**Camera quadcopter for the rental trade**

**Who needs it and why**
A rental firm hires out camera drones by the day to surveyors, roofers and film crews. Units come back wet, knocked and badly packed, and one in repair earns nothing.

**Product**
A ready-to-fly quadcopter with a gimbal-stabilised camera. Volume: 2,000 a year.

**Flight**
- Payload: 0.83 kg under the belly in place of the camera, exchanged by hand
- Full thrust: at least 1.75 times the loaded weight, for gusts
- 0.27 h (16 minutes) on a charge with the camera, at 310 W average
- 14.8 V nominal, to suit the firm's four-cell lithium-polymer chargers

**Size and mass**
- At most 850 x 850 mm over the turning rotors
- Packs by hand; no packed piece longer than 400 mm
- At most 2.7 kg with battery and camera

**Camera**
- Looks from 25° above the horizon to straight down
- Stays level when the aircraft banks 35°

**Hard use**
- Level landings at 3 g, fully loaded, without damage
- Steady rain and wet grass (IPX3), -10 to +35 °C
- Counter staff get an aircraft with a broken rotor or motor flying again within 5 minutes, without tools or soldering
- The firm's technicians stock flight controllers with four M3 holes on a 30.5 mm square; these must fit

**Cost**
- Works cost at most EUR 1,200 complete, and EUR 90 for the spares that such a repair uses

**Maker**
A mid-sized drone maker with its own machining, sheet-metal, electronics and assembly shops. Its regular suppliers cover composites, castings, extrusions, plastics, rubber, printed parts, springs, forming and surface treatment.

## Design

**What the loads come to**

I budget 2.17 kg with the camera. Adding up the pieces in the metals chosen below gives about 2.43 kg, so I size for that. With the 0.22 kg camera off and 0.83 kg on, it flies at 3.04 kg, or 30 N. I ask 15 N of each rotor: 60 / 30 = 2.0 times the weight. A 3 g landing puts 3 x 30 / 4 = 22 N on each corner. The payload pulls 0.83 x 9.81 x 3 = 24 N, so the mount is rated for 25 N.

**Rotor size against the packing case**

16-inch propellers are 406 mm long and miss the 400 mm limit. With 14-inch ones (356 mm), the ideal hover power at 2.43 kg is 23.8^1.5 / √(2 x 1.2 x 0.398) = 119 W. If half is lost in blades, motors and controllers, that is about 240 W. 10-inch ones would need 1.4 times as much, 335 W, which breaks the 310 W budget. On a 550 mm diagonal, neighbouring motors stand 389 mm apart, which leaves about 30 mm between discs.

**Arms that come off whole**

Fixed arms cannot pack. Folding arms pack, but each hinge flexes power leads in the wet, and a broken arm still means rewiring. I make each arm a plug-in unit with its own motor, speed controller and light.

A 22 mm spigot enters a socket, and an M28 x 1.5 collar draws the flange home in about five turns. Hand torque of 1.5 N m gives roughly 1,500 / (0.2 x 28) = 270 N. About the flange's 13 mm radius that resists 3.5 N m, against 15 x 0.158 = 2.4 N m from thrust. Power and signals pass through a keyed plug on the axis, which carries no load.

Clockwise and anticlockwise arms have their lugs at different angles, so neither enters the other's socket. Each pod leans 3°, so its thrust helps to yaw: in hover 6 x sin 3° x 0.275 = 0.09 N m per rotor, for 0.1% of lift. A pin in the insert sets the lean, so tube and pod housing are the same on all four arms.

The tube is 20 x 1 mm aluminium. Its stress is 15 x 155 / 270 = 9 MPa. Carbon would save about 8 g an arm; the spare's price decides for aluminium.

**Where the arm's moment goes**

Each socket is screwed to a 1.5 mm aluminium centre plate above and to a ribbed boss of the lower shell below. They take the moment as push and pull about 20 mm apart: 15 x 187 / 20 = 140 N. The lower shell is therefore PA6-GF30, while the lightly loaded upper shell is PC-ABS.

**Motors and rain**

At 15 N a propeller needs some 180 W at about 5,300 rpm, or 0.32 N m. The 3510 motor gives 0.3 N m lasting and 0.6 N m peak, so full thrust is for gusts; hover needs about 0.13 N m. It drives directly, on two 684 bearings.

A shaft seal would add drag and wear. Instead, a rain cap turns with the rotor and overhangs the pod's rim by 1.4 mm. Water that still gets in leaves through ten slots and the drains. The propellers are moulded in PA6-GF30, which costs less than pressed carbon. At the hub's edge a blade is about 22 mm wide and 4.2 mm thick; its strength there at full thrust and speed is to be tested.

**A battery through the tail**

A top hatch would open the electronics to the rain at every change. A pack drawn out of the tail leaves a roof over them and the belly free for the payload. A lip gasket seals the doorway while the pack is home; with the pack out the hull is open there, so packs are changed under cover. Two finger tabs release it. Below the power button in its rear cap sits a 7 mm balance socket under a rubber plug; the socket's back is potted, as rain reaches that end of the pack through the latches' slots.

Four 5.8 Ah cells hold 14.8 x 5.8 = 86 Wh. At peak the aircraft draws 4 x 30 + 2 = 122 A; the cells give 174 A and the plug 150 A for 10 s. The header's guide key centres the pack before the blades enter.

Sponge gaskets, squeezed from 1.2 to 0.8 mm between fixed stops, seal the shells. The power board and the 30.5 mm controller pattern stack on the centre plate, the controller on rubber mounts. The compass sits in the tail, away from the heavy leads.

**A metal ball for the camera**

Camera and transmitter make 3.5 W in a sealed ball 65 mm across. A plastic ball would hold that heat in. Two die-cast A380 halves act as the heat sink, at about 7 K/W in still air: 35 + 3.5 x 7 + 8 K for pad and carrier = 68 °C on the ground. Metal blocks the video signal, so a plastic radome sits in the seam, 55° below the lens, where the yoke doesn't cover it at any working pitch.

Roll turns ±45° and pitch from 95° down to 35° up between stops; control stays 5° inside. Reaching 120°/s in 0.05 s takes 8.5e-5 x 42 = 0.0036 N m in pitch. The ball's nose-heaviness adds an estimated 0.0026, against 0.012 lasting. Roll needs about 0.007 with the yoke, against 0.012 peak. The motors' hollow shafts carry the leads.

The gimbal goes up through notches in a belly plate and slides 8 mm forward until a latch drops. Contacts meet on the way.

**Legs that bend but don't crack**

The ball hangs 26 mm off the ground. Two frames of 12 x 0.5 mm tube carry the aircraft. Their 18 mm bends stretch the outer skin by 6 / 18 = 33%, too much for hard aluminium, so they are stainless 304. At 22 N per corner and 61 mm lever, the stress is 1,370 / 50 = 27 MPa, or about 80 at the lock-screw hole.

**Processes for 2,000 aircraft**

Moulds pay at this volume, most of all for the pods: one pair of tools makes 8,000 a year. Moulded walls get 1° of draft, and edges where mould halves shut on each other 3.5°. Couplings and motor parts are turned and milled, flat plates laser-cut, motor seats stamped. Ball, yoke and gimbal bracket are die-cast and machined at their seats. Stators, magnet rings, gimbal motors, bearings, cells, contacts, camera and radio modules are bought.

**Building and mending it**

The lower shell takes brackets, mount plate, header and bay. The centre frame, with sockets and boards, drops in as a unit; gaskets and upper shell follow, held by eleven screws from below. Legs, arms, gimbal, propellers and battery come last. In service, battery, gimbal and arms come off by hand.

**Check against the brief**

- Footprint: met, about 748 x 742 mm over the blade tips.
- Packing: met. An arm with its propeller turned along it is 356 mm long, the body on its legs 265 mm.
- Mass: to be weighed; about 2.43 kg estimated, or 2.5 kg with the larger cells that the flight time needs, which is over my 2.17 kg budget but under the limit. Aluminium and steel instead of carbon make up part of that difference.
- Thrust: 2.0 times the loaded weight by calculation, or 1.9 with the larger cells; to be tested.
- Payload: rated 25 N against 24 N at 3 g; mount and hand exchange to be tested. A load flown over people needs more margin, 2 x 25 = 50 N. The payload's own carrier isn't in the model yet and has to be drawn for these tests. On latches like the gimbal's, each of the four lips then takes 12.5 N at up to 1.5 mm from its root: 19 / 1.2 = 16 MPa, where PC-ABS yields at about 50. Each mount screw takes 25 x 21 / (2 x 12) = 22 N, as the plate pries on it. The whole mount must still be tested at 50 N.
- Flight time: missed. 86 Wh at 310 W is 16.6 minutes, but only if the pack is flown empty; landing with a fifth of the charge left gives 0.8 x 86 / 310 = 0.22 h. The full 0.27 h then takes 0.27 x 310 / 0.8 = 105 Wh: 7.1 Ah cells, about 0.1 kg heavier. At the same width and thickness they are 124 x 7.1 / 5.8 = 152 mm long, 28 mm more than now, so case, bay and hull have to be redrawn and the aircraft balanced again.
- 14.8 V supply: met with four cells. Charging is to be tested: the firm's chargers need an adapter lead for the pack's own plug, which brings out no cell taps for balancing. Only the battery board's cut-off would then keep a cell from overcharging and catching fire, so the pack has a balance socket as well. The adapter lead is to come in the box and fit both; it is still to be designed, and no pack may go out without it.
- Camera angles: met for the lens axis, 30° up, 90° down and 40° of roll in use. The nose's underside begins about 35° above the ball's centre, so it may enter the picture when the camera looks up; to be tested. The rotors' front edges, 132 mm above the ball and 370 mm ahead, begin at about 20°, and at 25° up the blades pass within about 6° of the lens axis. Only a lens with a field of some 10° would keep them out, which is too narrow for general work. The firm must be asked whether it accepts blades in such pictures; if not, rotors and gimbal need a new layout.
- 3 g level landing: legs hold by calculation, at about 80 MPa where 304 yields at about 205; brackets and shell to be tested. All 90 N on one corner could yield the tube at its lock hole. That is no level landing, but the firm is still to be asked whether it must be survived, which would take a thicker tube.
- IPX3 and -10 to +35 °C: to be tested. The camera's 68 °C on the ground is the weak spot; it cools in flight. Its maker must still state what it stands; if that is less, the transmitter has to stay off until take-off.
- Five-minute repair: to be tested; the whole arm is changed, with one collar and one plug. The firm must stock four versions, as arms differ in turning sense and light colour.
- 30.5 mm controller pattern: met for the holes; the plugs of the firm's controllers are to be checked.
- Cost: not costed, neither the aircraft against EUR 1,200 nor a complete spare arm against EUR 90; both need a priced parts list before release. Aluminium tubes, shared pods and moulded propellers serve it.

One more limit: the battery board loses about 10 W at 122 A, so peak current must stay within 10 s. Each speed controller enforces this by dropping its limit from 30 to 20 A after 10 s, which holds the pack to 4 x 20 + 2 = 82 A; full thrust takes about 15 A.

The model that follows still lacks the larger cells, and its mount is untested at 50 N. Both must be settled before release, as each guards against a fall.

design.py (build123d, millimetres) builds the pieces and their assembly, and ends with product, the parts list, where each made piece names the folder of its shop programs. Its other words: bodies: what moves as one, the first standing still; joins: how the copies of a body hold; joints: a tree, each at 0 in the pose drawn; stops: copies that meet at the end of a range; cables: drawn only; order: each copy with the way it comes from, and how far; show: about six seconds of the product at work; limbs: a latch, tab or flap that bends as part of its piece; yearly: how many are made in a year; spec: the ratings, loads, sizes and flows of such a product; drives: what moves each axis; tools: tool points with their payload; balances: it walks, flies, swims or balances. Part 1 of 4:

FILE: design.py
"""The nose points to -x, and the aircraft's left side is -y."""
import math
from functools import cache

from build123d import *


CUT = Mode.SUBTRACT
BOTH = (1, -1)
DRAFT = 1  # on moulded walls; bosses and bores take half
SHUT_OFF = 3.5  # on edges beside which a mould's cavity shuts on its core
ROOT_FILLET = 0.7  # in the inside corners of thin PC-ABS walls
CAST_DRAFT, CAST_STOCK, CAST_FILLET = 3, 0.4, 0.8  # on die castings: inner walls, of which bosses take half; faces that are machined; inside corners
TOWARD_Y = Plane.XZ.rotated((180, 0, 0))  # x, -z across and y along

# ---- Layout
ARM_HEIGHT = 159  # arm axes and shell seam above the floor
MOTOR_REACH = 275
ARMS = [(225, 1), (315, -1), (45, 1), (135, -1)]  # bearing and turning sense: front left, rear left, rear right, front right
POD_TWIST = 3  # each pod leans about its arm, so that its thrust helps to yaw
BLADE_ANGLES = [77, -72, 72, -77]
BALL_X, BALL_Z = -4, 58.7

# ---- Fuselage, with z from the seam
WALL = 2
SEAM, GASKET_T = 0.4, 1.2  # closed-cell foam, squeezed by a third into a gap of twice the seam
GLUE_GAP = 0.1  # on moulded holes that take a bonded part
BLEND = 8
TAIL_X = 99
# x, half width, depth, height, fullness below and above
HULL = [(-116, 7, 6, 3, 2.2, 2), (-114, 12, 11, 5.5, 2.3, 2), (-110.5, 17.5, 20, 9.5, 2.6, 2), (-106.5, 22, 28, 14, 3, 2), (-102, 25, 32, 18, 3.3, 2.1),
        (-94, 29, 35.5, 25, 3.8, 2.2), (-85, 32.5, 37, 29.5, 4.4, 2.2), (-73, 36, 38.5, 35.5, 5, 2.2), (-61, 38, 41.5, 40, 5, 2.2), (-50, 39, 43.4, 41, 5, 2.2),
        (-17, 40, 43.4, 41, 5, 2.2), (2, 40, 43.4, 40, 5, 2.2), (18, 40, 43.4, 38, 5, 2.2), (35, 40, 43.4, 34.5, 5, 2.2), (52, 39, 43.4, 30.5, 5, 2.3),
        (70, 38, 42.5, 24.5, 5, 2.4), (85, 37.5, 39.5, 19, 5, 2.6), (TAIL_X, 37, 39, 13.5, 5, 2.8)]
SHOULDER_END, WAIST_RADIUS = 108, 60
# reach along the arm, angle round the waist, half width, half height
SHOULDER = [(SHOULDER_END, 0, 21, 21), (92, 0, 23, 23), (76, 0, 25, 24.5), (60, 0, 26.5, 25.5), (60, 15, 27.2, 25.4), (60, 30, 27.5, 24.5), (60, 45, 27.5, 23.5)]
PILOT, CLEAR, BOSS, WELL, WELL_BOSS = 1.8, 2.4, 4.8, 4.7, 7.6  # for the 2.2 tapping screws
SHELL_CLEAR, SHELL_WELL, SHELL_STOP_D = 2.8, 4.9, 4.2  # holes and wells of the shell screws leave room for the two shells' unlike shrinkage
SHELL_SCREW_REACH, SHELL_SCREW_ASIDE, WAIST_SCREW_Y, SHELL_SCREW_Z = 101.5, 18.2, 48.8, -2
BAY_SCREWS = [(sx * 34, sy * 54) for sx in BOTH for sy in BOTH]
BAY_FOOT_Z = -14
NOSE_SCREW_X, RIM_FINGERS, FINGER_H = -106, [(x, s * y) for x, y in ((-92, 20), (-25, 52), (25, 52), (85, 30)) for s in BOTH], 2.4
ROOT_SCREW_REACH, ROOT_WELL, SADDLE_REACH, CANOPY_SADDLE_REACH = 88, 6.2, 95, 93.7  # what holds each arm socket to the shells
TAIL_SEAM_X, TAIL_SEAM_Z = 85.5, -28
BUTTON_X, BUTTON_Y, BUTTON_Z, BUTTON_D, BUTTON_BOSS, BUTTON_EDGE = -36, -40, -34, 6, 14.5, 0.8
VENT_WIDTH, VENT_OUT, VENT_Y, VENT_Z, VENT_D, CHANNEL_Y = 14.5, 42.5, 37.2, -27.5, 4.5, 32
SONAR_X, SONAR_Z, SONAR_D = -88, -33.5, 16
CONNECTOR_X, CONNECTOR_EARS, CONNECTOR_Z = -81, 19, -19.3  # battery connector
GNSS_X, GNSS_EARS, GNSS_Z = -52, 20, 26
COMPASS_X, COMPASS_EARS, COMPASS_Z = 79, 9, 14  # in the tail, 110 from the battery leads and 55 from the arms' leads
RADIO_X, RADIO_EARS, RADIO_Z = 57, 15, 14.5  # it lies across the bay, 11 behind the power board's plug
RAIL_Y, RIBS_X, PAYLOAD_GAP_X = 16, (-48, 34, 62), -22  # battery rails, floor ribs and the cable's gap

# ---- Centre frame and boards
PLATE_Z, PLATE_T = 9.5, 1.5
STACK = [(sx * 15.25, sy * 15.25) for sx in BOTH for sy in BOTH]  # the 30.5 mm flight controller pattern
BOARD_T, THIN_BOARD_T = 1.6, 1
STANDOFF_H, ISOLATOR_H = 4, 8
POWER_Z = PLATE_Z + STANDOFF_H
FLIGHT_Z = POWER_Z + BOARD_T + ISOLATOR_H
POWER_BOARD, FLIGHT_BOARD = (68, 54), (52, 42)
BATTERY_LEADS, ARM_LEADS, ARM_SIGNAL_X = [(-28, s * 5.5) for s in BOTH], [(30, 18.5), (25.5, 23)], 17.5  # where the wires land on the power board
CORNERS = [(-1, -1), (1, -1), (1, 1), (-1, 1)]  # in the order of the arms
HEAVY_HOLE, LEAD_HOLE = 4, 2  # for 10 and 16 AWG

# ---- Battery, from the tail face on the pack's axis
PACK_Z = -13.3
PACK_LENGTH, PACK_HALF_WIDTH, PACK_HALF_HEIGHT, PACK_CORNER, PACK_WALL, PACK_REAR = 171, 28, 21, 6, 1.3, 4
PACK_PLAY, PACK_LEAD_IN = 0.3, 2
# The pack widens to a sealing land that meets the bay gasket only in the last 4 mm of its stroke; until then the hull's air leaves past its sides, through 35 mm2
LAND, LAND_X, LAND_RAMP = 1.3, -25, 3.5
LAND_HALF_WIDTH, LAND_CORNER = PACK_HALF_WIDTH + LAND, PACK_CORNER + LAND
PACK_RIM, LAP_T, LAP_H, LAP_GAP = 2.1, 1, 1.5, 0.1  # the walls that meet at the seam, and their bonded lap
LATCH_T, LATCH_TURN, LATCH_STOP_Z = 1.6, 5, 17.2
LATCH_WIDTH, LATCH_ROOT, BARB_X, BARB_H, TAB_H, TAB_END = 16, -17, -2.8, 1.05, 27, 6.4
CAP_DEPTH, CAP_WALL, POWER_BUTTON_D = 9.5, 1.5, 12
BALANCE_D, BALANCE_Z = 7, -11.5  # the balance socket, between the power button and the lower latch's stop
CAP_RIB, CAP_RIB_FILLET = 1, 0.5  # thin, against sink on the cap's face
CELL = (124, 50, 8.8)
CELL_X, CELL_PAD_T = -92, 2.5  # each pad lies in a gap of 2.1 and gives 1.5 more, so the cells may swell by 8.5%
PACK_BOARD, PACK_BOARD_X, CELL_LEADS, CELL_TAPS = (51, 37), -160, [(s * 19.5, -2.5) for s in BOTH], (21.5, 9)
PACK_PLUG, PACK_BLADES = (24, 8), (-9.5, -6.5, 0, 5, 8)  # off centre, so that a pack put in upside down makes no contact
PACK_BLADE_LENGTH, GUIDE_Y, GUIDE_W, GUIDE_LENGTH, GUIDE_TAPER = 6.5, -3.25, 3, 11, 2.5  # the header's guide key catches 1.1 either way, and centres the pack 2 before the blades enter
BULKHEAD_X, GROMMET_D, LOCATING_X = -24, 3, -12
BAY_FRONT, BAY_REAR, BAY_WALL, BAY_MOUTH, BAY_FLARE = -74, 75, 1.4, 5, 1.5
BAY_THROAT = (-58, -48)  # the ramp ahead of which the bay's sides hold the pack's nose to its play
# the bay gasket, inside and outside: x, gap to the pack's land at its sides, gap to the pack's top where the barbs pass
BAY_SLEEVE = [((-3, 0.6, 1.4), (-3, 1.6, 2.4)), ((-19, 0.4, 1.2), (-19.4, 1.4, 2.2)), ((-22.6, -0.8, -0.7), (-22.6, 0.3, 0.4))]
BAY_FLANGE_X, BAY_SQUEEZE = -5, 0.45

# ---- Arm coupling, with z along the arm from the socket's mouth
MOUTH = 117
THREAD_D, THREAD_PITCH, THREAD_LENGTH, RELIEF_D = 28, 1.5, 6.5, 25.6  # M28 x 1.5
SPIGOT_D, SOCKET_DEPTH, SOCKET_LENGTH, SOCKET_TAIL_D, SOCKET_BORE = 22, 12, 33, 24, 10
RECEPTACLE_D, RECEPTACLE_END, PLUG_D, PLUG_END, PLUG_NOSE = 13, -24, 15, -4.2, 5  # each stops on a shoulder
LEAD_SLEEVE_END = -SOCKET_LENGTH - 0.5  # the receptacle's sleeve keeps its leads off the socket's edge
KEY_W, KEY_H, KEY_DEPTH = 3, 1, 2.5  # the notches that clock plug and receptacle
SOCKET_SCREWS = [(sx * 4, z) for z in (-17.5, -29) for sx in BOTH]
FLANGE_D, FLANGE_T, INSERT_BORE, BOND_LENGTH, ORING_Z = 26, 3, 14, 25, -8.8
# The lugs' slots lie in a wider entry, which the O-ring passes unsqueezed; an 18 degree cone behind them leads it into the sealing bore
ENTRY_D, ENTRY_DEPTH, ENTRY_CONE = 23, 5.5, 1.5
LUG_D, LUG_HOLE, LUG_LENGTH, LUG_Z = 3, 2.98, 5, -2.4
LUG_ANGLES = {1: (15, 165), -1: (30, 150)}  # by turning sense, so that an arm enters only a socket of its own hand
TUBE_PIN_D, TUBE_PIN_LENGTH, TUBE_PIN_Z = 2, 4, 9  # sets the pod's lean; under the collar
COLLAR_D, COLLAR_BACK, COLLAR_NOSE, COLLAR_RIBS, FLUTE_D, FLUTE_CIRCLE = 36, -7.75, 14, 12, 6.4, 19.4
WASHER_D, WASHER_BORE, WASHER_T, WASHER_Z = 32, 25.2, 2, -9.5
RING_D, RING_LENGTH, RING_SEAT = 25, 5, 23
TUBE_D, TUBE_WALL, TUBE_LENGTH = 20, 1, 120
NECK_RING_D, NECK_RING_LENGTH = 23.5, 9

# ---- Pod, from the crossing of arm and motor axes
POD_R, POD_TOP_R, POD_TOP, POD_BOTTOM, POD_WALL = 25.2, 23.3, 21.7, -13, 1.7
NECK_D, NECK_END, CROSS_X, CROSS_D = 25, -72, -49, 5
POD_SCREW_R, POD_SCREW_ANGLES, POD_SCREW_Z, POD_BOSS_TOP, CROSS_SCREW_Z = 21.5, (0, 120, 240), -3.5, 8, -10.5
POD_VENTS, POD_BLEND = [s * a for s in BOTH for a in range(45, 86, 10)], 2.5
POD_DRAINS, DRAIN_D = (-70, 70, 180), 2
LENS_D, LENS_Z, LIGHT_Z, LIGHT_BOARD_D, LIGHT_SCREW_X = 28, -16, -10.1, 29, 8
ESC_Z, ESC_R, ESC_LOBE, ESC_SCREWS = -5.9, 20.5, -22.5, [(-3.6, s * 17.5) for s in BOTH]
CAPACITORS, CAPACITOR, CAPACITOR_PITCH = [(1.5, s * 14.9) for s in BOTH], (6.3, 8), 2.5  # they stand in the motor's cooling openings
PHASE_LEADS, ESC_SUPPLY, ESC_SIGNAL, ESC_LIGHT = [(-13.6, -3.4), (-14, 0), (-13.6, 3.4)], [(-16.2, s * 8) for s in BOTH], (-19, 0), (14, 8)  # where the wires land
SEAT_T, SEAT_R, SEAT_EAR_R, SEAT_HOLE = 2, 17.5, 23.1, 8
# 3510 motor
MOTOR_SCREWS = [(12.5 * math.cos(math.radians(a)), 12.5 * math.sin(math.radians(a))) for a in (45, 135, 225, 315)]  # M3 on a 25 circle
BASE_D, BASE_T, BASE_TOP, SCALLOP_D, SCALLOP_R = 34, 4.5, 20.5, 12, 16.5
STATOR_D, STATOR_BORE, STATOR_Z, STATOR_H = 35, 12, 10, 10
SHAFT_D, SHAFT_BOTTOM, SHAFT_TOP = 4, -1.8, 38
MOTOR_BEARING = (4, 9, 4)  # 684
BELL_D, BELL_SEAT, BELL_Z, BELL_TOP, BELL_HUB_D, BELL_WINDOW_D, BELL_WINDOW_R = 40.6, 38.6, 22.4, 32.5, 18, 7, 13.7
HUB_D, HUB_Z, HUB_T, HUB_CAP_T, PROP_SCREW_Y = 22, 34, 6.4, 2.6, 6  # propeller seat: two M3, 12 apart
GATE_RELIEF_D, GATE_RELIEF_DEPTH = 6, 0.8  # under the hub cap, clear of the vestige of the propeller's sprue
# radius, leading edge, trailing edge, their heights over the hub's face, thickness
BLADE_ROOT = (4, 9.6, -9.6, 2.4, 1.5, 4.5)
BLADE = [(34, 13, -20, 4.6, -4.6, 3.4), (60, 15, -21, 4.6, -3.1, 2.9), (90, 14, -18, 4.6, -1.9, 2.4), (120, 11.5, -14.5, 4.6, -0.1, 2),
         (150, 8, -10.5, 4.6, 1.8, 1.6), (170, 4.5, -6.5, 4.6, 3.1, 1.3), (178, 1, -3, 4.5, 4.1, 1.1)]
BLADE_EDGE = 0.9

# ---- Landing gear
LEG_X, LEG_Y, LEG_SEAT_Z, LEG_SOCKET_DEPTH, LEG_BLEND = 61, 62, -27.2, 7, 2.5
LEG_D, LEG_WALL, LEG_BEND, KNEE_Z, SKID_CORNER_X = 12, 0.5, 18, 115.5, 142
SKID_Y = 120
SLEEVE_X, SLEEVE_D, SLEEVE_LENGTH = 80, 16.3, 19.5
BRACKET_W, BRACKET_H, LOCK_Y, LOCK_Z, BRACKET_SCREW_Y, BRACKET_LUG_T = 18, 12, 12.2, -6.5, -12.5, 3
LOCK_HOLE, LOCK_LENGTH, LOCK_TIP = 2, 6, 0.75  # the cone of an ISO 4027 M3 seats in the hole and presses the leg into its socket

# ---- Gimbal, from the ball's centre
MOUNT_PLATE, MOUNT_PLATE_Z = (55, 44), 54.2
PAD_Z = BALL_Z + MOUNT_PLATE_Z + PLATE_T - ARM_HEIGHT  # the belly's pad, from the seam
MOUNT_BOSS_Z = -35.5
MOUNT_SCREWS = [(sx * 22, sy * 12) for sx in BOTH for sy in BOTH]
MOUNT_SINK, PAYLOAD_X, PAYLOAD_PORT = 4.4, -18.8, (5, 14)  # the contacts meet as the gimbal slides home
PEG_Y, PEG_W, PEG_PLAY = 17, 2.5, 0.1  # off centre, so that the gimbal goes on one way only, and guided at both ends
MOUNT_SLIDE, MOUNT_PLAY = 8, 0.15  # the gimbal goes up through the plate's notches, then forward
LIP_X, LIP_LENGTH, LIP_REACH, TOOTH_X, TOOTH_LENGTH, TOOTH_REACH = (-1, 14), 6, 1.5, -19.5, 4, 0.95
MOUNT_LATCH_T, MOUNT_LATCH_LIFT, GRIP_X, GRIP_FLARE = 1.6, 1.5, 17, 3.5
HOOK_X, HOOK_T, HOOK_REACH = (-4, 15), 1.1, 1.6  # each latch hooks under the block, so that its bond carries no weight
BLOCK, BLOCK_Z, BLOCK_WALL = (45.5, 44), 46.4, 1.3
DAMPERS, DAMPER_H = [(sx * 15, sy * 14.5) for sx in BOTH for sy in BOTH], 3
GIMBAL_BOARD, GIMBAL_BOARD_Z = (37, 38), BLOCK_Z + BLOCK_WALL + DAMPER_H
HANGER_X, HANGER_Y, LEAD_X, LEAD_SLOT = 6, 5.5, 20.2, (2.4, 17)
HANGER_LUG_END, HANGER_RELIEF, HANGER_RELIEF_DEPTH = 8, 3, 0.3  # the gimbal board lies on four milled pads, clear of the seam between them
HANGER_DOWELS, DOWEL_DEPTH, HANGER_TIE, HANGER_TIE_HEAD, HANGER_TIE_LENGTH = [(-26, 41.4), (36.7, 26.6)], 4, (39.7, 18), 12.8, 16  # between the halves
# inner x, z; outer x, z
HANGER = [(-29.8, 39.2, -29.8, 41.4, 7), (-28, 39, -28, 43, 13), (-24.5, 39, -24.5, 44.5, 18), (-19, 39, -19, 45.6, 21), (-8, 39, -8, 45.7, 22), (4, 39, 4, 45.7, 22),
          (14, 39, 16, 45.6, 20.5), (21, 37.9, 25, 43.8, 18), (26.5, 35.3, 33, 39.9, 16), (31, 31.2, 39.5, 35, 14.5), (33.8, 26, 43.2, 28, 13.5), (34.7, 18, 45.5, 18.5, 13),
          (34.5, 9, 46.1, 9, 12.7), (34.3, 0, 46.2, 0, 12.3), (34.3, -5.5, 46.1, -5.5, 11), (34.3, -8.7, 45.2, -8.7, 8), (34.8, -10.3, 43, -10.3, 4.5)]
HANGER_WALL, HANGER_CORED, HANGER_BACK = 1.4, 18, 46.1  # cored no wider than the die's thin blade bears
ROLL_D, ROLL_FACE, ROLL_BASE, ROLL_SCREW, ROLL_PILOT = 17, 36, 44.2, 5, 4
ROLL_STATOR_SCREWS = [(sy * 3.5, sz * 3.5) for sy in BOTH for sz in BOTH]
ROLL_RANGE, PITCH_RANGE = (-45, 45), (-95, 35)  # between the stops; the controller keeps 5 degrees clear of them
ROLL_STOP_W, ROLL_STOP_Z, ROLL_STOP_X = 3, (9, 12.3), 37.6
WIRE_WAY, GROOVE_R, GROOVE_END, GROOVE_CUTTER = 3.2, 34.8, 76, 10  # the hollow shafts, and the groove in the yoke between them
COVER_T, COVER_H, COVER_ANGLES = 0.3, 8, (-72, 12)  # the strip that closes the groove
YOKE_R, YOKE_INSIDE, YOKE_H, YOKE_PAD, PIVOT_FLOOR, PIVOT_CAP_D, PIVOT_SCREW = 37, 33.5, 20.5, 33, 34.5, 13, 4
PIVOT_DOWEL_D, PIVOT_DOWEL_X = 1.5, -4  # on the left it locates the pitch rotor, on the right it stops the ball
BALL_R, BALL_WALL, BALL_FLAT, SIDE_CAP_R = 32.5, 1.5, 25.8, 19.25
BALL_RIM_R, BALL_SPIGOT_R, BALL_SPIGOT_H, BALL_SEAM, BALL_FLAT_T = 30.2, 31.3, 2, 0.2, 2  # the halves meet on a machined spigot, with sealant in the seam
PIVOT_BEARING = (5, 13, 4)  # 695
BEARING_FLOAT, BEARING_RING, BEARING_GROOVE, BEARING_BOSS_R = 0.2, (13, 1), (7.35, 1.3), 8.8  # it floats in an O-ring, so that only the motor's bearings set the axis
BALL_SCREW_Z, BALL_SCREW_SEAT, BALL_SCREW_LENGTH, COLUMN_D, COLUMN_THREAD = 16, 13, 20, 4.2, 6.2
PITCH_D, PITCH_BASE, WELL_CHAMFER, PITCH_SCREW, PITCH_THREAD, CAMERA_SCREW = 23, 14.5, 1.3, 7.5, 4.6, 9
CARRIER_Y, CARRIER_FRONT, CARRIER_REAR, CARRIER_END, CARRIER_H, CARRIER_T = 12.5, -12, 4.5, 11.5, 24, 2
LEAD_PORTS, LEAD_PORT_D, CARRIER_PORT, BALL_VENT_X = [(0, 0), (7.5, 0)], 5, 5.3, -13
RADOME_D, RADOME_BACK, RADOME_FLOOR, ANTENNA = 18, 27.2, 30.3, (12, 2)  # the antenna's window, in the ball's seam
RADOME_ANGLE = 55  # below the lens, so that it stays out from under the yoke when the camera looks straight down
SENSOR_BOARD, CAMERA_PAD = (17, 36), (16, 13, 2)
BEZEL, BEZEL_X, BEZEL_DEPTH, WINDOW_D = (21, 12.7), -30.5, 10, 20
BEZEL_EAR, BALL_WELL, CAP_PEG_TIP, CAP_DRAIN = 10, 4.3, 22.8, 2


# ---- Sketches and features that several pieces share

def polar(r, angle, aside=0):
    c, s = math.cos(math.radians(angle)), math.sin(math.radians(angle))
    return r * c - aside * s, r * s + aside * c


def outline(points, plane=Plane.XZ):
    """A closed sketch through points (u, v), or (u, v, corner radius)."""
    face = Face(Wire.make_polygon([p[:2] for p in points]))
    for u, v, radius in (p for p in points if len(p) == 3):
        face = face.fillet_2d(radius, [face.vertices().sort_by_distance((u, v, 0))[0]])
    return plane * face


def rounded(x0, x1, y0, y1, r, plane=Plane.XY):
    return outline([(x, y, r) if r else (x, y) for x, y in ((x0, y0), (x1, y0), (x1, y1), (x0, y1))], plane)


def level(z):
    return Plane.XY.offset(z)


def post(at, d, z0, z1, draft=DRAFT / 2, plane=Plane.XY):
    """A boss or bore that is d across at z0, and widens toward z1."""
    base, length = Plane((*at, z0), z_dir=(0, 0, z1 - z0)), abs(z1 - z0)
    grown = d / 2 + length * math.tan(math.radians(draft))
    return plane * (Solid.make_cone(d / 2, grown, length, base) if draft else Solid.make_cylinder(d / 2, length, base))


def rod(at, d, z0, z1, plane=Plane.XY):
    return post(at, d, z0, z1, 0, plane)


def slab(x0, x1, y0, y1, z0, z1, r=0, draft=0):
    """A pad, rib or pocket that has these sides at z0, and widens toward z1."""
    g = abs(z1 - z0) * math.tan(math.radians(draft))
    (x0, x1), (y0, y1) = sorted((x0, x1)), sorted((y0, y1))
    root = rounded(x0 - g, x1 + g, y0 - g, y1 + g, r and r + g, level(z1))
    if not draft:
        return Solid.extrude(root, (0, 0, z0 - z1))
    return Solid.extrude_taper(root if z0 > z1 else -root, (0, 0, z0 - z1), draft)


def arch(half, high, fullness, base=0):
    """Half a hull section, leaning in from its base for draft. Fullness 2 is an ellipse, 5 nearly square."""
    k = (2 ** (-1 / fullness) - 0.5) / 0.375
    lean = min(0.03 * abs(high), 0.2 * half)
    side = [(half, base), (half - k * lean, base + k * (high - base)), (k * (half - lean), high)]
    points = side + [(-u, v) for u, v in side[::-1]]
    return Wire([Edge.make_bspline(points, [0, 0, 0, 0, 1, 1, 2, 2, 2, 2], 3), Edge.make_line(points[-1], points[0])])


def faired(rows, count, sizes):
    """Evenly spaced rows on curves that pass through the given ones without overshoot."""
    steps = [math.dist(a[:sizes], b[:sizes]) for a, b in zip(rows, rows[1:])]
    rates = [[(v - u) / h for u, v in zip(a, b)] for a, b, h in zip(rows, rows[1:], steps)]
    slopes = [rates[0], *([2 * p * q / (p + q) if p * q > 0 else 0 for p, q in zip(a, b)] for a, b in zip(rates, rates[1:])), rates[-1]]
    out = []
    for i in range(count):
        s, k = i * sum(steps) / (count - 1), 0
        while k < len(steps) - 1 and s > steps[k]:
            s, k = s - steps[k], k + 1
        t, h = s / steps[k], steps[k]
        out.append([(1 + 2 * t) * (1 - t) ** 2 * a + t * (1 - t) ** 2 * h * p + t * t * (3 - 2 * t) * b + t * t * (t - 1) * h * q
                    for a, b, p, q in zip(rows[k], rows[k + 1], slopes[k], slopes[k + 1])])
    return out


# ---- Fuselage

SHELL_SCREWS = [polar(SHELL_SCREW_REACH, a, s * SHELL_SCREW_ASIDE) for a, _ in ARMS for s in BOTH] + [(0, s * WAIST_SCREW_Y) for s in BOTH] + [(NOSE_SCREW_X, 0)]
ROOT_SCREWS = [polar(ROOT_SCREW_REACH, a) for a, _ in ARMS]
LATCH_GUARD_Y = -BLOCK[1] / 2 - MOUNT_PLAY - MOUNT_LATCH_T - MOUNT_LATCH_LIFT
LEGS = [(sx * LEG_X, sy * LEG_Y) for sy in (-1, 1) for sx in (-1, 1)]
LEG_SCREWS = [(x, y + math.copysign(1, y) * BRACKET_SCREW_Y) for x, y in LEGS]


def hull(side, inset):
    """The central body above (1) or below (-1) the seam, inset from its skin."""
    rows = faired(HULL, 28, 4)
    if inset:
        near = [(rows[max(k - 1, 0)], rows[min(k + 1, len(rows) - 1)]) for k in range(len(rows))]
        steep = [[math.hypot(1, (b[i] - a[i]) / (b[0] - a[0])) for i in (1, 2, 3)] for a, b in near]
        rows = [[r[0], *(r[i] - inset * s[i - 1] for i in (1, 2, 3)), *r[4:]] for r, s in zip(rows, steep)][1:]
        rows[-1][0] -= inset
    planes = [Plane.YZ.offset(r[0]) for r in rows]
    planes[0], planes[-1] = planes[0].rotated((0, side * DRAFT, 0)), planes[-1].rotated((0, -side * DRAFT, 0))
    return Solid.make_loft([p * (arch(w, high, n_up) if side > 0 else arch(w, -low, n_low)) for p, (_, w, low, high, n_low, n_up) in zip(planes, rows)])


def shoulder(side, inset, flank):
    """One flank's sweep from the front arm root round the waist to the rear one."""
    sections = []
    for way, rows in ((-1, SHOULDER), (1, SHOULDER[-2::-1])):
        for reach, turn, width, height in rows:
            end = reach == SHOULDER_END
            c, s = polar(1, 45 - turn)
            x, y = (WAIST_RADIUS * s, WAIST_RADIUS * (math.sqrt(2) - c)) if turn else polar(reach - end * inset, 45)
            along = Vector(c, way * flank * s, end * way * side * math.tan(math.radians(DRAFT)))
            plane = Plane((way * x, flank * y, 0), x_dir=(-way * flank * s, c, 0), z_dir=along)
            sections.append(plane * arch(width - inset, side * (height - inset), 2, -side / 2))
    return Solid.make_loft(sections)


@cache
def skin(side, inset):
    """Hull and shoulders, blended into one body."""
    with BuildPart() as body:
        add([hull(side, inset), shoulder(side, inset, 1), shoulder(side, inset, -1)])
        split(bisect_by=level(side * (SEAM / 2 if inset else SEAM)), keep=Keep.TOP if side > 0 else Keep.BOTTOM)
        fillet(body.edges().sort_by(SortBy.LENGTH).filter_by(lambda e: e.length > 140 and abs(e.position_at(0.5).Z) > 10), BLEND + inset)
        if not inset:
            fillet([e for e in body.edges() if abs(e.position_at(0.5).Z) > 15 and abs(e.position_at(0.5).Y) > 70], 1.5)
    return body.part.solid()


def shell_openings(side):
    """The seats of the four arm sockets, and the battery's doorway."""
    half, top = LAND_HALF_WIDTH + PACK_PLAY, PACK_Z + side * (PACK_HALF_HEIGHT + PACK_PLAY)
    corner = LAND_CORNER if side < 0 else PACK_CORNER
    narrow = half - (side < 0) * corner * math.tan(math.radians(SHUT_OFF))  # the sill's corners keep the pack's play
    wide = narrow + (abs(top) + 1) * math.tan(math.radians(SHUT_OFF))
    door = outline([(-wide, -side), (wide, -side), (narrow, top, corner), (-narrow, top, corner)], Plane.YZ.offset(TAIL_X - 5))
    return [Solid.extrude(door, (60, 0, 0))] + [Rot(0, 0, a) * rod((0, 0), RELIEF_D + 0.1, SHOULDER_END - 3, SHOULDER_END + 90, Plane.YZ) for a, _ in ARMS]


def saddles(reach, z0, z1):
    return [Rot(0, 0, a) * slab(reach - 0.6, reach + 0.6, -25, 25, z0, z1, 0, DRAFT / 2) for a, _ in ARMS]


def make_upper_shell():
    receiver, compass = [(GNSS_X, s * GNSS_EARS) for s in BOTH], [(COMPASS_X, s * COMPASS_EARS) for s in BOTH]
    with BuildPart() as room:  # everything in here
        add(skin(1, WALL))
        add([post(p, BOSS, SEAM, 25) for p in SHELL_SCREWS] + [post(p, BOSS, GNSS_Z, 42) for p in receiver] + [post(p, BOSS, COMPASS_Z, 25) for p in compass], mode=CUT)
        add(saddles(CANOPY_SADDLE_REACH, PLATE_Z + PLATE_T, 26), mode=CUT)  # they bear on the centre plate over each socket
    with BuildPart() as shell:
        add(skin(1, 0))
        add(room.part, mode=CUT)
        add(shell_openings(1), mode=CUT)
        add([rod(p, PILOT, 0, 6.6) for p in SHELL_SCREWS] + [rod(p, PILOT, GNSS_Z - 1, GNSS_Z + 5.6) for p in receiver], mode=CUT)
        add([rod(p, PILOT, COMPASS_Z - 1, COMPASS_Z + 5.5) for p in compass], mode=CUT)
    return shell.part


def belly(inset):
    """The lower skin with the button's boss, the two vent boxes and the channels under them."""
    half = BUTTON_BOSS / 2 - inset
    tongue = outline([(BUTTON_X - half, BUTTON_Z - half, half - 0.3), (BUTTON_X + half, BUTTON_Z - half, half - 0.3), (BUTTON_X + half + 0.5, -12), (BUTTON_X - half - 0.5, -12)])
    with BuildPart() as button_boss:
        extrude(Pos(0, -20) * tongue, 30, dir=(0, -1, 0))
        split(bisect_by=Plane((0, BUTTON_Y + inset, BUTTON_Z), z_dir=(0, 1, math.tan(math.radians(DRAFT)))))
        if not inset:
            fillet([edge for edge in button_boss.faces().sort_by(Axis.Y)[0].edges() if edge.center().Z < -13], BUTTON_EDGE)
    with BuildPart() as body:
        add(skin(-1, inset))
        add(button_boss.part)
        for s in BOTH:
            box, channel = VENT_WIDTH / 2 - inset, VENT_WIDTH / 2 - 1 + inset
            add(slab(-box, box, s * 25, s * (VENT_OUT - inset), VENT_Z - 1 + inset, -10, 2.5 - inset, DRAFT))
            add(slab(-channel, channel, s * (CHANNEL_Y - inset), s * 46, VENT_Z + inset, -50, 0, DRAFT), mode=CUT)
    return body.part


def payload_port(less, z0, z1):
    x, y = (side / 2 - less for side in PAYLOAD_PORT)
    return slab(PAYLOAD_X - x, PAYLOAD_X + x, -y, y, z0, z1, 1)


def rim(inset):
    return skin(-1, inset).faces().filter_by(Plane.XY).sort_by(Axis.Z)[-1]


def finger_places():
    """On the rim's inner edge, with x pointing inward."""
    inside = [Vector(*p, -SEAM / 2) for p in RIM_FINGERS]
    on_edge = [rim(WALL).outer_wire().closest_points(p)[0] for p in inside]
    return [Plane((q.X, q.Y, 0), x_dir=p - q, z_dir=(0, 0, 1)) for p, q in zip(inside, on_edge)]


def make_lower_shell():
    connector = [(CONNECTOR_X, s * CONNECTOR_EARS) for s in BOTH]
    mount = [(BALL_X + x, y) for x, y in MOUNT_SCREWS]
    rail_z, socket_top = PACK_Z - PACK_HALF_HEIGHT, LEG_SEAT_Z + LEG_SOCKET_DEPTH
    with BuildPart() as room:  # everything in here
        add(belly(WALL))
        add([post(p, WELL_BOSS, -SEAM, -34) for p in SHELL_SCREWS] + [post(p, WELL_BOSS, BAY_FOOT_Z, -28) for p in BAY_SCREWS], mode=CUT)
        add([post(p, BOSS, CONNECTOR_Z, -42) for p in connector] + [post(p, BOSS - 0.6, MOUNT_BOSS_Z, -44) for p in mount], mode=CUT)
        add([post(p, LEG_D + 2 * WALL, socket_top + WALL, -28, 3) for p in LEGS] + [post(p, 6, socket_top + WALL, -28) for p in LEG_SCREWS], mode=CUT)
        add(post((SONAR_X, 0), SONAR_D + 3.2, SONAR_Z + 6, -40), mode=CUT)
        add([slab(x0, x1, s * RAIL_Y - 0.6, s * RAIL_Y + 0.6, rail_z, -44, 0, DRAFT / 2) for s in BOTH for x0, x1 in ((-70, PAYLOAD_GAP_X - 3), (PAYLOAD_GAP_X + 3, BAY_REAR))], mode=CUT)
        extrude(outline([(BAY_REAR - 8, rail_z + 0.1), (BAY_REAR + 1, rail_z + 0.1), (BAY_REAR + 1, rail_z - PACK_LEAD_IN - 0.2)]), RAIL_Y + 2, both=True)  # ramps the rails' ends
        add([slab(x - 12, x + 7, y - 0.6, y + 0.6, CONNECTOR_Z - 1, -44, 0, DRAFT / 2) for x, y in connector], mode=CUT)  # ribs against the battery's push
        add([slab(x - 0.6, x + 0.6, -40, 40, rail_z - 2, -44, 0, DRAFT / 2) for x in RIBS_X], mode=CUT)
        add(saddles(SADDLE_REACH, -PLATE_Z, -26) + [Rot(0, 0, a) * slab(62, SHOULDER_END - 5.5, -0.6, 0.6, -PLATE_Z, -26, 0, DRAFT / 2) for a, _ in ARMS], mode=CUT)
        add([post(p, ROOT_WELL + 3.2, -PLATE_Z, socket_top) for p in ROOT_SCREWS], mode=CUT)
        add([place * slab(-1.5, 2.2, -0.6, 0.6, -SEAM, -42, 0, DRAFT / 2) for place in finger_places()], mode=CUT)
    with BuildPart() as shell:
        add(belly(0))
        add([post(p, BRACKET_W - 0.4, LEG_SEAT_Z, -16, DRAFT) for p in LEGS])
        fillet(shell.edges(Select.NEW).filter_by(GeomType.BSPLINE), LEG_BLEND)
        add([post(p, 8, LEG_SEAT_Z, -16, DRAFT) for p in LEG_SCREWS])
        add(slab(BALL_X - MOUNT_PLATE[0] / 2 + 1, BALL_X + MOUNT_PLATE[0] / 2 - 1, -18, 18, PAD_Z, -42, 3, 3))
        add(slab(BALL_X + TOOTH_X - 4, BALL_X + TOOTH_X, LATCH_GUARD_Y, LATCH_GUARD_Y - 1.4, PAD_Z, -41.5, 0, DRAFT))  # stops the gimbal's latch before it is overbent
        add(room.part, mode=CUT)
        add([rod(p, SHELL_STOP_D, -1, SEAM) for p in SHELL_SCREWS])  # stops that set the gasket's squeeze
        finger = outline([(0.15, -1), (0.15, 1), (0.9, FINGER_H), (2.1, FINGER_H), (2.1, -1)], Plane.XZ.offset(-0.55))
        add([place * Solid.extrude(finger, (0, -1.1, 0)) for place in finger_places()])  # they back the gaskets and locate the upper shell
        add(slab(TAIL_SEAM_X - 0.25, TAIL_SEAM_X + 0.25, -45, 45, TAIL_SEAM_Z, -42, 0, DRAFT / 2) - hull(-1, 0.3), mode=CUT)
        add(shell_openings(-1), mode=CUT)
        add([post(p, SHELL_WELL, SHELL_SCREW_Z, -34) for p in SHELL_SCREWS] + [post(p, WELL, BAY_FOOT_Z - WALL, -30) for p in BAY_SCREWS], mode=CUT)
        add([rod(p, SHELL_CLEAR, 1, -3) for p in SHELL_SCREWS] + [rod(p, CLEAR, BAY_FOOT_Z + 1, BAY_FOOT_Z - 3) for p in BAY_SCREWS], mode=CUT)
        add([post(p, LEG_D + 0.06, socket_top, -30) for p in LEGS] + [rod(p, 2.4, socket_top + 0.4, -30) for p in LEG_SCREWS], mode=CUT)
        add([post(p, ROOT_WELL, -PLATE_Z - WALL, socket_top - 1) for p in ROOT_SCREWS] + [rod(p, 3.2, 1 - PLATE_Z, -PLATE_Z - 3) for p in ROOT_SCREWS], mode=CUT)  # the legs close these wells
        add([rod(p, PILOT, CONNECTOR_Z + 1, CONNECTOR_Z - 7) for p in connector] + [rod(p, PILOT, MOUNT_BOSS_Z - 1.7, -46) for p in mount], mode=CUT)
        add([post((SONAR_X, 0), SONAR_D + 0.1, SONAR_Z, -25), rod((SONAR_X, 0), SONAR_D - 3, SONAR_Z + 1, -40)], mode=CUT)
        add(Pos(BALL_X, 0) * payload_port(0, -40, -46), mode=CUT)
        add([rod((0, s * VENT_Y), VENT_D + GLUE_GAP, VENT_Z - 2, VENT_Z + 3) for s in BOTH], mode=CUT)
        add(rod((BUTTON_X, BUTTON_Z), BUTTON_D + GLUE_GAP, -BUTTON_Y - 3, -BUTTON_Y + 1, Plane.XZ), mode=CUT)
    return shell.part


@cache
def rim_lands():
    """The five stretches of the rim between the sockets and the battery's doorway."""
    outside, inside = (Pos(0, 0, -face.center().Z) * face for face in (rim(0), rim(WALL)))
    return (outside - inside).cut(*shell_openings(-1), *(rod(p, 4.4, -1, 1) for p in SHELL_SCREWS)).faces()


def gasket(near):
    with BuildPart() as strip:
        extrude(Pos(0, 0, -GASKET_T / 2) * rim_lands().sort_by_distance(near)[0], GASKET_T, dir=(0, 0, 1))
    return strip.part


def make_nose_gasket():
    return gasket((HULL[0][0], 0, 0))


def make_side_gasket():
    return gasket((0, WAIST_SCREW_Y, 0))


def make_tail_gasket():
    return gasket((TAIL_X, HULL[-1][1], 0))


def make_centre_plate():
    """Ties the sockets' upper flats together, as the lower shell ties their lower ones, and carries the boards.

    The two take an arm's moment as push and pull, 20 apart: 140 N at full thrust, 50 N in a landing at 3 g.
    """
    with BuildPart() as plate:
        with BuildSketch() as blank:
            RectangleRounded(56, 52, 4)
            with PolarLocations(0, 4, 45):
                add(outline([(20, -15), (78, -11), (MOUTH - 13.8, -7.5, 2), (MOUTH - 13.8, 7.5, 2), (78, 11), (20, 15)], Plane.XY))
            fillet([v for v in blank.vertices() if 30 < math.hypot(v.X, v.Y) < 42], 4)
            with PolarLocations(56, 4, 45):
                SlotOverall(22, 9, mode=CUT)  # the arm's wires come up through here
            RectangleRounded(20, 20, 4, mode=CUT)
            with Locations(*[polar(MOUTH + z, a, x) for a, _ in ARMS for x, z in SOCKET_SCREWS]):
                Circle(1.4, mode=CUT)
            with Locations(*STACK):
                Circle(2.1, mode=CUT)
        extrude(amount=PLATE_T)
    return plate.part


BAY_HALF, BAY_ROOF = PACK_HALF_WIDTH + PACK_PLAY, PACK_Z + PACK_HALF_HEIGHT + PACK_PLAY
RADIO_SCREWS = [(RADIO_X, s * RADIO_EARS) for s in BOTH]


def bay_tunnel(wall=0):
    """The tunnel's inside, or with a wall its outside; it flares at the mouth and narrows at the throat."""
    lean, sections = math.tan(math.radians(DRAFT)), []
    throat = (BAY_ROOF - PACK_Z) * lean
    for x, flare, narrow in ((-120, 0, throat), (BAY_THROAT[0], 0, throat), (BAY_THROAT[1], 0, 0), (BAY_REAR - BAY_MOUTH, 0, 0), (BAY_REAR + BAY_MOUTH, 2 * BAY_FLARE, 0)):
        grow = wall + flare
        half, roof = BAY_HALF + grow - narrow, BAY_ROOF + grow
        foot = half + (roof - BAY_FOOT_Z + 1) * lean
        sections.append(outline([(-foot, BAY_FOOT_Z - 1), (foot, BAY_FOOT_Z - 1), (half, roof, 3 + grow), (-half, roof, 3 + grow)], Plane.YZ.offset(x)).outer_wire())
    return Solid.make_loft(sections, ruled=True)


def bay_length():
    """What lies between the bay's two ends, which lean in from its feet."""
    high = BAY_ROOF + 4 - BAY_FOOT_Z
    lean = high * math.tan(math.radians(SHUT_OFF))
    return slab(BAY_FRONT + lean, BAY_REAR - lean, -40, 40, BAY_FOOT_Z + high, BAY_FOOT_Z, 0, SHUT_OFF)


def make_battery_bay():
    """The roof and sides of the battery's tunnel."""
    roof = BAY_ROOF
    with BuildPart() as bay:
        add(bay_tunnel(BAY_WALL) & bay_length())
        for x, y in BAY_SCREWS:
            s = math.copysign(1, y)
            add(slab(x - 3.4, x + 3.4, s * 20, y + s * 3.4, BAY_FOOT_Z + 1.6, BAY_FOOT_Z, 3.3, DRAFT))
            add(slab(x - 0.6, x + 0.6, s * 20, y, BAY_FOOT_Z + 7, BAY_FOOT_Z, 0, DRAFT))
            add(post((x, y), BOSS, BAY_FOOT_Z + 8.5, BAY_FOOT_Z))
        add([post(p, BOSS, RADIO_Z, roof + 1) for p in RADIO_SCREWS])
        add(bay_tunnel(), mode=CUT)
        add([slab(x - 15, x + 15, -17, 17, roof - 1, roof + 3, 5) for x in (-48, 0)], mode=CUT)  # cooling windows
        add([rod(p, PILOT, BAY_FOOT_Z - 1, BAY_FOOT_Z + 7) for p in BAY_SCREWS] + [rod(p, PILOT, RADIO_Z + 1, RADIO_Z - 5.5) for p in RADIO_SCREWS], mode=CUT)
    return bay.part


def bay_sleeve(depth):
    """What lies inside the gasket's inner (0) or outer (1) face, on the pack's frame."""
    sections = []
    for inner, outer in BAY_SLEEVE:
        x, side, over = (a + depth * (b - a) for a, b in zip(inner, outer))
        y, z, crown, r = LAND_HALF_WIDTH + side, PACK_HALF_HEIGHT + side - 0.15, PACK_HALF_HEIGHT + over, LAND_CORNER + side
        upper = [(y, z, r), (LATCH_WIDTH / 2 + 1, crown), (-LATCH_WIDTH / 2 - 1, crown), (-y, z, r)]
        sections.append(outline(upper + [(-u, -v, *rest) for u, v, *rest in upper], Plane.YZ.offset(x)).outer_wire())
    return Solid.make_loft(sections, ruled=True)


def make_bay_gasket():
    """Its flange is clamped between the shells, and its lip seals on the pack's land ahead of the latches."""
    band = slab(BAY_FLANGE_X, BAY_SLEEVE[0][0][0], -50, 50, -50, 50)
    with BuildPart() as seal:
        add(bay_sleeve(1))
        add([(Pos(-TAIL_X, 0, -PACK_Z) * hull(s, WALL - BAY_SQUEEZE)) & band for s in BOTH])
        add(bay_sleeve(0), mode=CUT)
    return seal.part


# ---- Battery

def pack_body(depth):
    """Half the pack to its outside (0) or its inside (1)."""
    inset, rim = depth * PACK_WALL, depth * PACK_RIM
    high, lean, sections = PACK_HALF_HEIGHT - inset, PACK_HALF_HEIGHT * math.tan(math.radians(DRAFT)), []
    for x, land in ((-PACK_LENGTH - 1, 0), (LAND_X - LAND_RAMP, 0), (LAND_X, LAND), (PACK_REAR + 1, LAND)):
        half, corner = PACK_HALF_WIDTH + land - rim, PACK_CORNER + land + inset - 2 * rim
        sections.append(outline([(-half, 0), (half, 0), (half - lean, high, corner), (lean - half, high, corner)], Plane.YZ.offset(x)).outer_wire())
    with BuildPart() as body:
        add(Solid.make_loft(sections, ruled=True))
        add(slab(-PACK_LENGTH + rim + lean, PACK_REAR - inset - lean, -40, 40, PACK_HALF_HEIGHT + 1, -1, 0, DRAFT), mode=Mode.INTERSECT)
        chamfer([edge for edge in body.faces().sort_by(Axis.X)[0].edges() if edge.center().Z > 1], PACK_LEAD_IN - 0.6 * rim)
    return body.part


def cell_room(grow, z0, z1):
    """The plan of the sealed room at the seam, grown into its walls and bulkhead."""
    plan = pack_body(1 - grow / PACK_RIM).faces().filter_by(Plane.XY).sort_by(Axis.Z)[0]
    return Solid.extrude(Pos(0, 0, z0) * plan, (0, 0, z1 - z0)) & slab(-PACK_LENGTH - 1, BULKHEAD_X - PACK_RIM / 2 + grow, -40, 40, z0 - 1, z1 + 1)


def pack_openings():
    """The plug's notch in the front wall, and the one that frees the latch in the rear wall."""
    plug, latch = PACK_PLUG[0] / 2, LATCH_WIDTH / 2 + 1.3
    return [slab(-PACK_LENGTH - 40, -PACK_LENGTH + 4, -plug, plug, PACK_PLUG[1] / 2, -LAP_H - 1, 0, SHUT_OFF), slab(1, 45, -latch, latch, PACK_HALF_HEIGHT - PACK_WALL, -1, 0, SHUT_OFF)]


def make_battery_half():
    """Two of these close round the cells, the lip of each bonded in the other's rebate; each carries one latch with its finger tab."""
    top, half, inside = PACK_HALF_HEIGHT, LATCH_WIDTH / 2, LAND_HALF_WIDTH - PACK_RIM
    flank = lambda side, start: slab(-PACK_LENGTH - 1, 0, side * start, side * 40, -top, top)
    with BuildPart() as room:
        add(pack_body(1))
        add(slab(CELL_X + CELL[0] / 2 + 0.5, CELL_X + CELL[0] / 2 + 1.7, -30, 30, 10, top, 0, DRAFT / 2), mode=CUT)  # backs the cells
        add(slab(BULKHEAD_X - PACK_RIM / 2, BULKHEAD_X + PACK_RIM / 2, -30, 30, 0, top, 0, DRAFT / 2), mode=CUT)  # keeps water from the latch's slots off the cells
        across = [face for face in room.faces() if abs(face.normal_at().X) > 0.99 and face.center().X > CELL_X]
        fillet([edge for face in across for edge in face.edges() if edge.bounding_box().max.Z > 10.5], ROOT_FILLET)
        for x in (PACK_BOARD_X - 0.75, PACK_BOARD_X + BOARD_T + 0.75):  # the board's slot
            add([slab(x - 0.6, x + 0.6, s * 21, s * 30, 13.5, top, 0, DRAFT / 2) for s in BOTH], mode=CUT)
        add([slab(PACK_BOARD_X - 3, PACK_BOARD_X + 3, s * 18, s * 19, PACK_BOARD[1] / 2, top) for s in BOTH], mode=CUT)
        add(slab(LOCATING_X - 0.6, LOCATING_X + 0.6, inside - 1.4, 30, -1, top, 0, DRAFT / 2), mode=CUT)
    with BuildPart() as case:
        add(pack_body(0))
        add(room.part, mode=CUT)
        add((cell_room(LAP_T, -LAP_H, 0) - cell_room(0, -LAP_H - 1, 1)) & flank(1, GROMMET_D + LAP_GAP))  # lip
        add(cell_room(LAP_T + LAP_GAP, -1, LAP_H + LAP_GAP) & flank(-1, GROMMET_D), mode=CUT)  # rebate
        add([*pack_openings(), rod((0, 0), GROMMET_D, BULKHEAD_X - 2, BULKHEAD_X + 2, Plane.YZ)], mode=CUT)
        add(slab(LOCATING_X - 0.55, LOCATING_X + 0.55, inside - 1.3, inside - 0.1, -1.5, 0.5))  # a tongue that locates the other half's tail
        add(slab(LATCH_ROOT - 3, 1, -half - 0.5, half + 0.5, top - LATCH_T, top - 1))
        add([slab(LATCH_ROOT, 8, s * half, s * (half + 1.3), top - 3, top + 1) for s in BOTH], mode=CUT)
        extrude(outline([(BARB_X - 5, top), (BARB_X - 5, top - 1), (BARB_X, top - 1), (BARB_X, top + BARB_H), (BARB_X - 1, top + BARB_H)]), half - 1, both=True)
        tab = [(0.6, top - LATCH_T), (TAB_END, top - LATCH_T), (TAB_END - 0.2, TAB_H), (TAB_END - 1.4, TAB_H), (3, TAB_H - 1.5), (0.7, TAB_H - 2.4)]
        extrude(outline(tab), half, both=True)
        add(slab(2.1, TAB_END - 1.5, 1.5 - half, half - 1.5, TAB_H - 3.4, top - 2, 0, DRAFT), mode=CUT)  # coring
        for s in BOTH:  # draft on the tab's ends
            extrude(outline([(s * half, top), (s * (half - 0.3), TAB_H + 1), (s * (half + 1), TAB_H + 1)], Plane.YZ), TAB_END + 1, dir=(1, 0, 0), mode=CUT)
    return case.part

def cap_body(inset):
    """Continues the hull's tail section and rounds it off; its top drops to bare the upper finger tab."""
    _, width, low, high, n_low, n_up = HULL[-1]
    rows = [(0.4 - inset, 0, 1.5), (4, 0.3, 3), (7, 1.2, 3), (CAP_DEPTH - inset, 4 - inset, 3)]
    sections = []
    for x, less, drop in rows:
        less += inset
        arches = [arch(width - less, high - less - drop, n_up), arch(width - less, less - low, n_low)]
        sections.append(Pos(0, 0, -PACK_Z) * (Plane.YZ.offset(x) * Wire([a.edges().sort_by(SortBy.LENGTH)[-1] for a in arches])))
    return Solid.make_loft(sections, ruled=True)


def cap_notches():
    half = LATCH_WIDTH / 2 + 0.6
    return [Plane.YZ * slab(-half, half, s * (LATCH_STOP_Z + 0.3), s * 60, TAB_END + 0.8, -2, 0, SHUT_OFF) for s in BOTH]


def make_battery_cap():
    with BuildPart() as room:
        add(cap_body(CAP_WALL))
        add([Plane.YZ * slab(s * 14, s * (14 + CAP_RIB), -14, 14, PACK_REAR - 0.05, CAP_DEPTH, 0.4, DRAFT / 2) for s in BOTH], mode=CUT)  # they bear on the pack's end
        cheek = LAND_HALF_WIDTH + LAP_GAP
        add([Plane.YZ * slab(s * cheek, s * (cheek + CAP_RIB), -7, 13, 0.8, CAP_DEPTH, 0.4, DRAFT / 2) for s in BOTH], mode=CUT)  # cheeks, bonded over the pack's sides
        add([Plane.YZ * slab(-7.5, 7.5, s * (LATCH_STOP_Z - CAP_RIB), s * LATCH_STOP_Z, 1, CAP_DEPTH, 0.4, DRAFT / 2) for s in BOTH], mode=CUT)  # stops under the finger tabs
        fillet([edge for root in room.faces().filter_by(Plane.YZ).sort_by(Axis.X)[-1].inner_wires() for edge in root.edges()], CAP_RIB_FILLET)
    with BuildPart() as cap:
        add(cap_body(0))
        add(room.part, mode=CUT)
        add(cap_notches(), mode=CUT)
        add([rod((0, 0), POWER_BUTTON_D + GLUE_GAP, 7, 11, Plane.YZ), rod((0, BALANCE_Z), BALANCE_D + GLUE_GAP, 7, 11, Plane.YZ)], mode=CUT)
    return cap.part


# ---- Arm coupling

RELIEF_END = SHOULDER_END - WALL - 0.4 - MOUTH  # the socket's flange lies behind the shell's end wall
SOCKET_OUTSIDE = [(12.9, 0), (THREAD_D / 2, -1.1), (THREAD_D / 2, -THREAD_LENGTH), (RELIEF_D / 2, -THREAD_LENGTH), (RELIEF_D / 2, RELIEF_END), (14.4, RELIEF_END),
                  (14.4, RELIEF_END - 2), (SOCKET_TAIL_D / 2, RELIEF_END - 2), (SOCKET_TAIL_D / 2, 0.5 - SOCKET_LENGTH), (SOCKET_TAIL_D / 2 - 0.5, -SOCKET_LENGTH)]
SOCKET_INSIDE = [(ENTRY_D / 2 + 0.3, 0), (ENTRY_D / 2, -0.8), (ENTRY_D / 2, -ENTRY_DEPTH), (SPIGOT_D / 2, -ENTRY_DEPTH - ENTRY_CONE),
                 (SPIGOT_D / 2, -SOCKET_DEPTH), (RECEPTACLE_D / 2 + 0.4, -SOCKET_DEPTH), (RECEPTACLE_D / 2, -SOCKET_DEPTH - 0.4),
                 (RECEPTACLE_D / 2, RECEPTACLE_END), (SOCKET_BORE / 2, RECEPTACLE_END), (SOCKET_BORE / 2, -SOCKET_LENGTH)]
SOCKET_FLAT_END, LUG_SLOT, LUG_SLOT_DEPTH = RELIEF_END - 2.2, LUG_D + 0.1, LUG_D / 2 + 0.5 - LUG_Z


def key(seat_d, z0, z1, play=0):
    """A round-ended notch at the bottom of a plug's seat, or with play the rib that fills it."""
    half = KEY_W / 2 - play
    return Solid.extrude(outline([(-half, 0), (half, 0), (half, play - seat_d / 2 - KEY_H, half - 0.01), (-half, play - seat_d / 2 - KEY_H, half - 0.01)], level(z0)), (0, 0, z1 - z0))


def arm_socket(sense):
    with BuildPart() as socket:
        revolve(outline(SOCKET_OUTSIDE + SOCKET_INSIDE[::-1]), Axis.Z)
        add([slab(-15, 15, s * PLATE_Z, s * 15, SOCKET_FLAT_END, -40) for s in BOTH], mode=CUT)
        add([Rot(0, 0, a) * slab(9, 16, -LUG_SLOT / 2, LUG_SLOT / 2, -LUG_SLOT_DEPTH, 1) for a in LUG_ANGLES[sense]], mode=CUT)
        add(key(RECEPTACLE_D, -SOCKET_DEPTH - KEY_DEPTH, 0), mode=CUT)
        add([rod(p, 2.5, -PLATE_Z - 1, -1.9, Plane.XZ) for p in SOCKET_SCREWS] + [rod((0, ROOT_SCREW_REACH - MOUTH), 3, 0, PLATE_Z + 1, Plane.XZ)], mode=CUT)
    return socket.part


def make_arm_socket_ccw():
    return arm_socket(1)


def make_arm_socket_cw():
    return arm_socket(-1)


SPIGOT_R, SHANK_R, INSERT_BACK, INSERT_END = (SPIGOT_D - 0.06) / 2, TUBE_D / 2 - TUBE_WALL - 0.12, 0.3 - SOCKET_DEPTH, FLANGE_T + BOND_LENGTH
ORING_GROOVE_R, ORING_GROOVE_W = 9.8, 2.15
ENTRY_R = SPIGOT_R + (ENTRY_D - SPIGOT_D) / 2
INSERT_SPIGOT = [(SPIGOT_R - 0.6, INSERT_BACK), (SPIGOT_R, INSERT_BACK + 0.6), (SPIGOT_R, -ENTRY_DEPTH - 0.5), (ENTRY_R, 0.4 - ENTRY_DEPTH), (ENTRY_R, 0),
                 (FLANGE_D / 2, 0), (FLANGE_D / 2, FLANGE_T)]
INSERT_SHANK = [(SHANK_R - 0.5, INSERT_END), (SHANK_R, INSERT_END - 1), (SHANK_R, FLANGE_T), (FLANGE_D / 2, FLANGE_T)]
PLUG_SEAT = [(PLUG_D / 2 + 0.3, INSERT_BACK), (PLUG_D / 2, INSERT_BACK + 0.3), (PLUG_D / 2, PLUG_END), (INSERT_BORE / 2, PLUG_END)]


def arm_insert(sense):
    with BuildPart() as insert:
        revolve(outline(PLUG_SEAT[::-1] + INSERT_SPIGOT + INSERT_SHANK[-2::-1] + [(INSERT_BORE / 2, INSERT_END)]), Axis.Z)
        revolve(rounded(ORING_GROOVE_R, 12, ORING_Z - ORING_GROOVE_W / 2, ORING_Z + ORING_GROOVE_W / 2, 0, Plane.XZ), Axis.Z, mode=CUT)
        add(key(PLUG_D, INSERT_BACK - 1, INSERT_BACK + KEY_DEPTH), mode=CUT)
        add([Rot(0, 0, a) * rod((0, LUG_Z), LUG_HOLE, 0, 12, Plane.YZ) for a in LUG_ANGLES[sense]], mode=CUT)
        add(Rot(0, 0, 90 + sense * POD_TWIST) * rod((0, TUBE_PIN_Z), TUBE_PIN_D - 0.02, 0, 12, Plane.YZ), mode=CUT)
    return insert.part


def make_arm_insert_ccw():
    return arm_insert(1)


def make_arm_insert_cw():
    return arm_insert(-1)


COLLAR_OUTSIDE = [(13.3, COLLAR_NOSE), (16.2, 7.5), (COLLAR_D / 2, 3.5), (COLLAR_D / 2, COLLAR_BACK + 0.5), (COLLAR_D / 2 - 0.5, COLLAR_BACK)]
COLLAR_NOSE_BORE = [(RING_SEAT / 2 + 0.3, COLLAR_NOSE), (RING_SEAT / 2, COLLAR_NOSE - 0.3), (RING_SEAT / 2, FLANGE_T + 2.5), (TUBE_D / 2 + 0.2, FLANGE_T + 2.5)]
COLLAR_RELIEF_R, COLLAR_RELIEF_W = THREAD_D / 2 + 0.2, 2.65


def make_collar():
    """Draws the arm's flange against its socket; M28 x 1.5."""
    thread = [(TUBE_D / 2 + 0.2, FLANGE_T), (COLLAR_RELIEF_R, FLANGE_T), (COLLAR_RELIEF_R, FLANGE_T - COLLAR_RELIEF_W), (THREAD_D / 2, FLANGE_T - COLLAR_RELIEF_W),
              (THREAD_D / 2, COLLAR_BACK + 0.3), (THREAD_D / 2 + 0.3, COLLAR_BACK)]
    with BuildPart() as collar:
        revolve(outline(COLLAR_OUTSIDE[::-1] + COLLAR_NOSE_BORE + thread), Axis.Z)
        with PolarLocations(FLUTE_CIRCLE, COLLAR_RIBS):
            Cylinder(FLUTE_D / 2, 30, mode=CUT)
    return collar.part


def make_socket_washer():
    """Seals the socket to the shoulder; the collar squeezes it by 25 to 38%, and is kept from shaking loose by it."""
    with BuildPart() as washer:
        with BuildSketch():
            Circle(WASHER_D / 2)
            Circle(WASHER_BORE / 2, mode=CUT)
        extrude(amount=WASHER_T)
    return washer.part


def ring_profile(outside):
    bore = TUBE_D / 2 + 0.1
    return [(bore, outside[0][1]), *outside, (bore, outside[-1][1])]


COLLAR_RING = [(RING_D / 2 - 1, RING_LENGTH), (RING_D / 2, RING_LENGTH - 1), (RING_D / 2, 0), (RING_SEAT / 2 - 0.03, 0), (RING_SEAT / 2 - 0.03, -2.7), (RING_SEAT / 2 - 0.33, -3)]
NECK_RING = [(NECK_RING_D / 2 - 0.8, NECK_RING_LENGTH), (NECK_RING_D / 2, NECK_RING_LENGTH - 0.8), (NECK_RING_D / 2, 0)]


def make_collar_ring():
    with BuildPart() as ring:
        revolve(outline(ring_profile(COLLAR_RING)), Axis.Z)
    return ring.part


def make_neck_ring():
    with BuildPart() as ring:
        revolve(outline(ring_profile(NECK_RING)), Axis.Z)
    return ring.part


TUBE_HOLE_Z = MOTOR_REACH + CROSS_X - MOUTH - FLANGE_T


def make_arm_tube():
    with BuildPart() as tube:
        with BuildSketch():
            Circle(TUBE_D / 2)
            Circle(TUBE_D / 2 - TUBE_WALL, mode=CUT)
        extrude(amount=TUBE_LENGTH)
        add([rod((0, TUBE_HOLE_Z), CROSS_D, -12, 12, Plane.XZ), rod((0, TUBE_PIN_Z - FLANGE_T), TUBE_PIN_D + 0.02, -12, 0, Plane.XZ)], mode=CUT)
    return tube.part
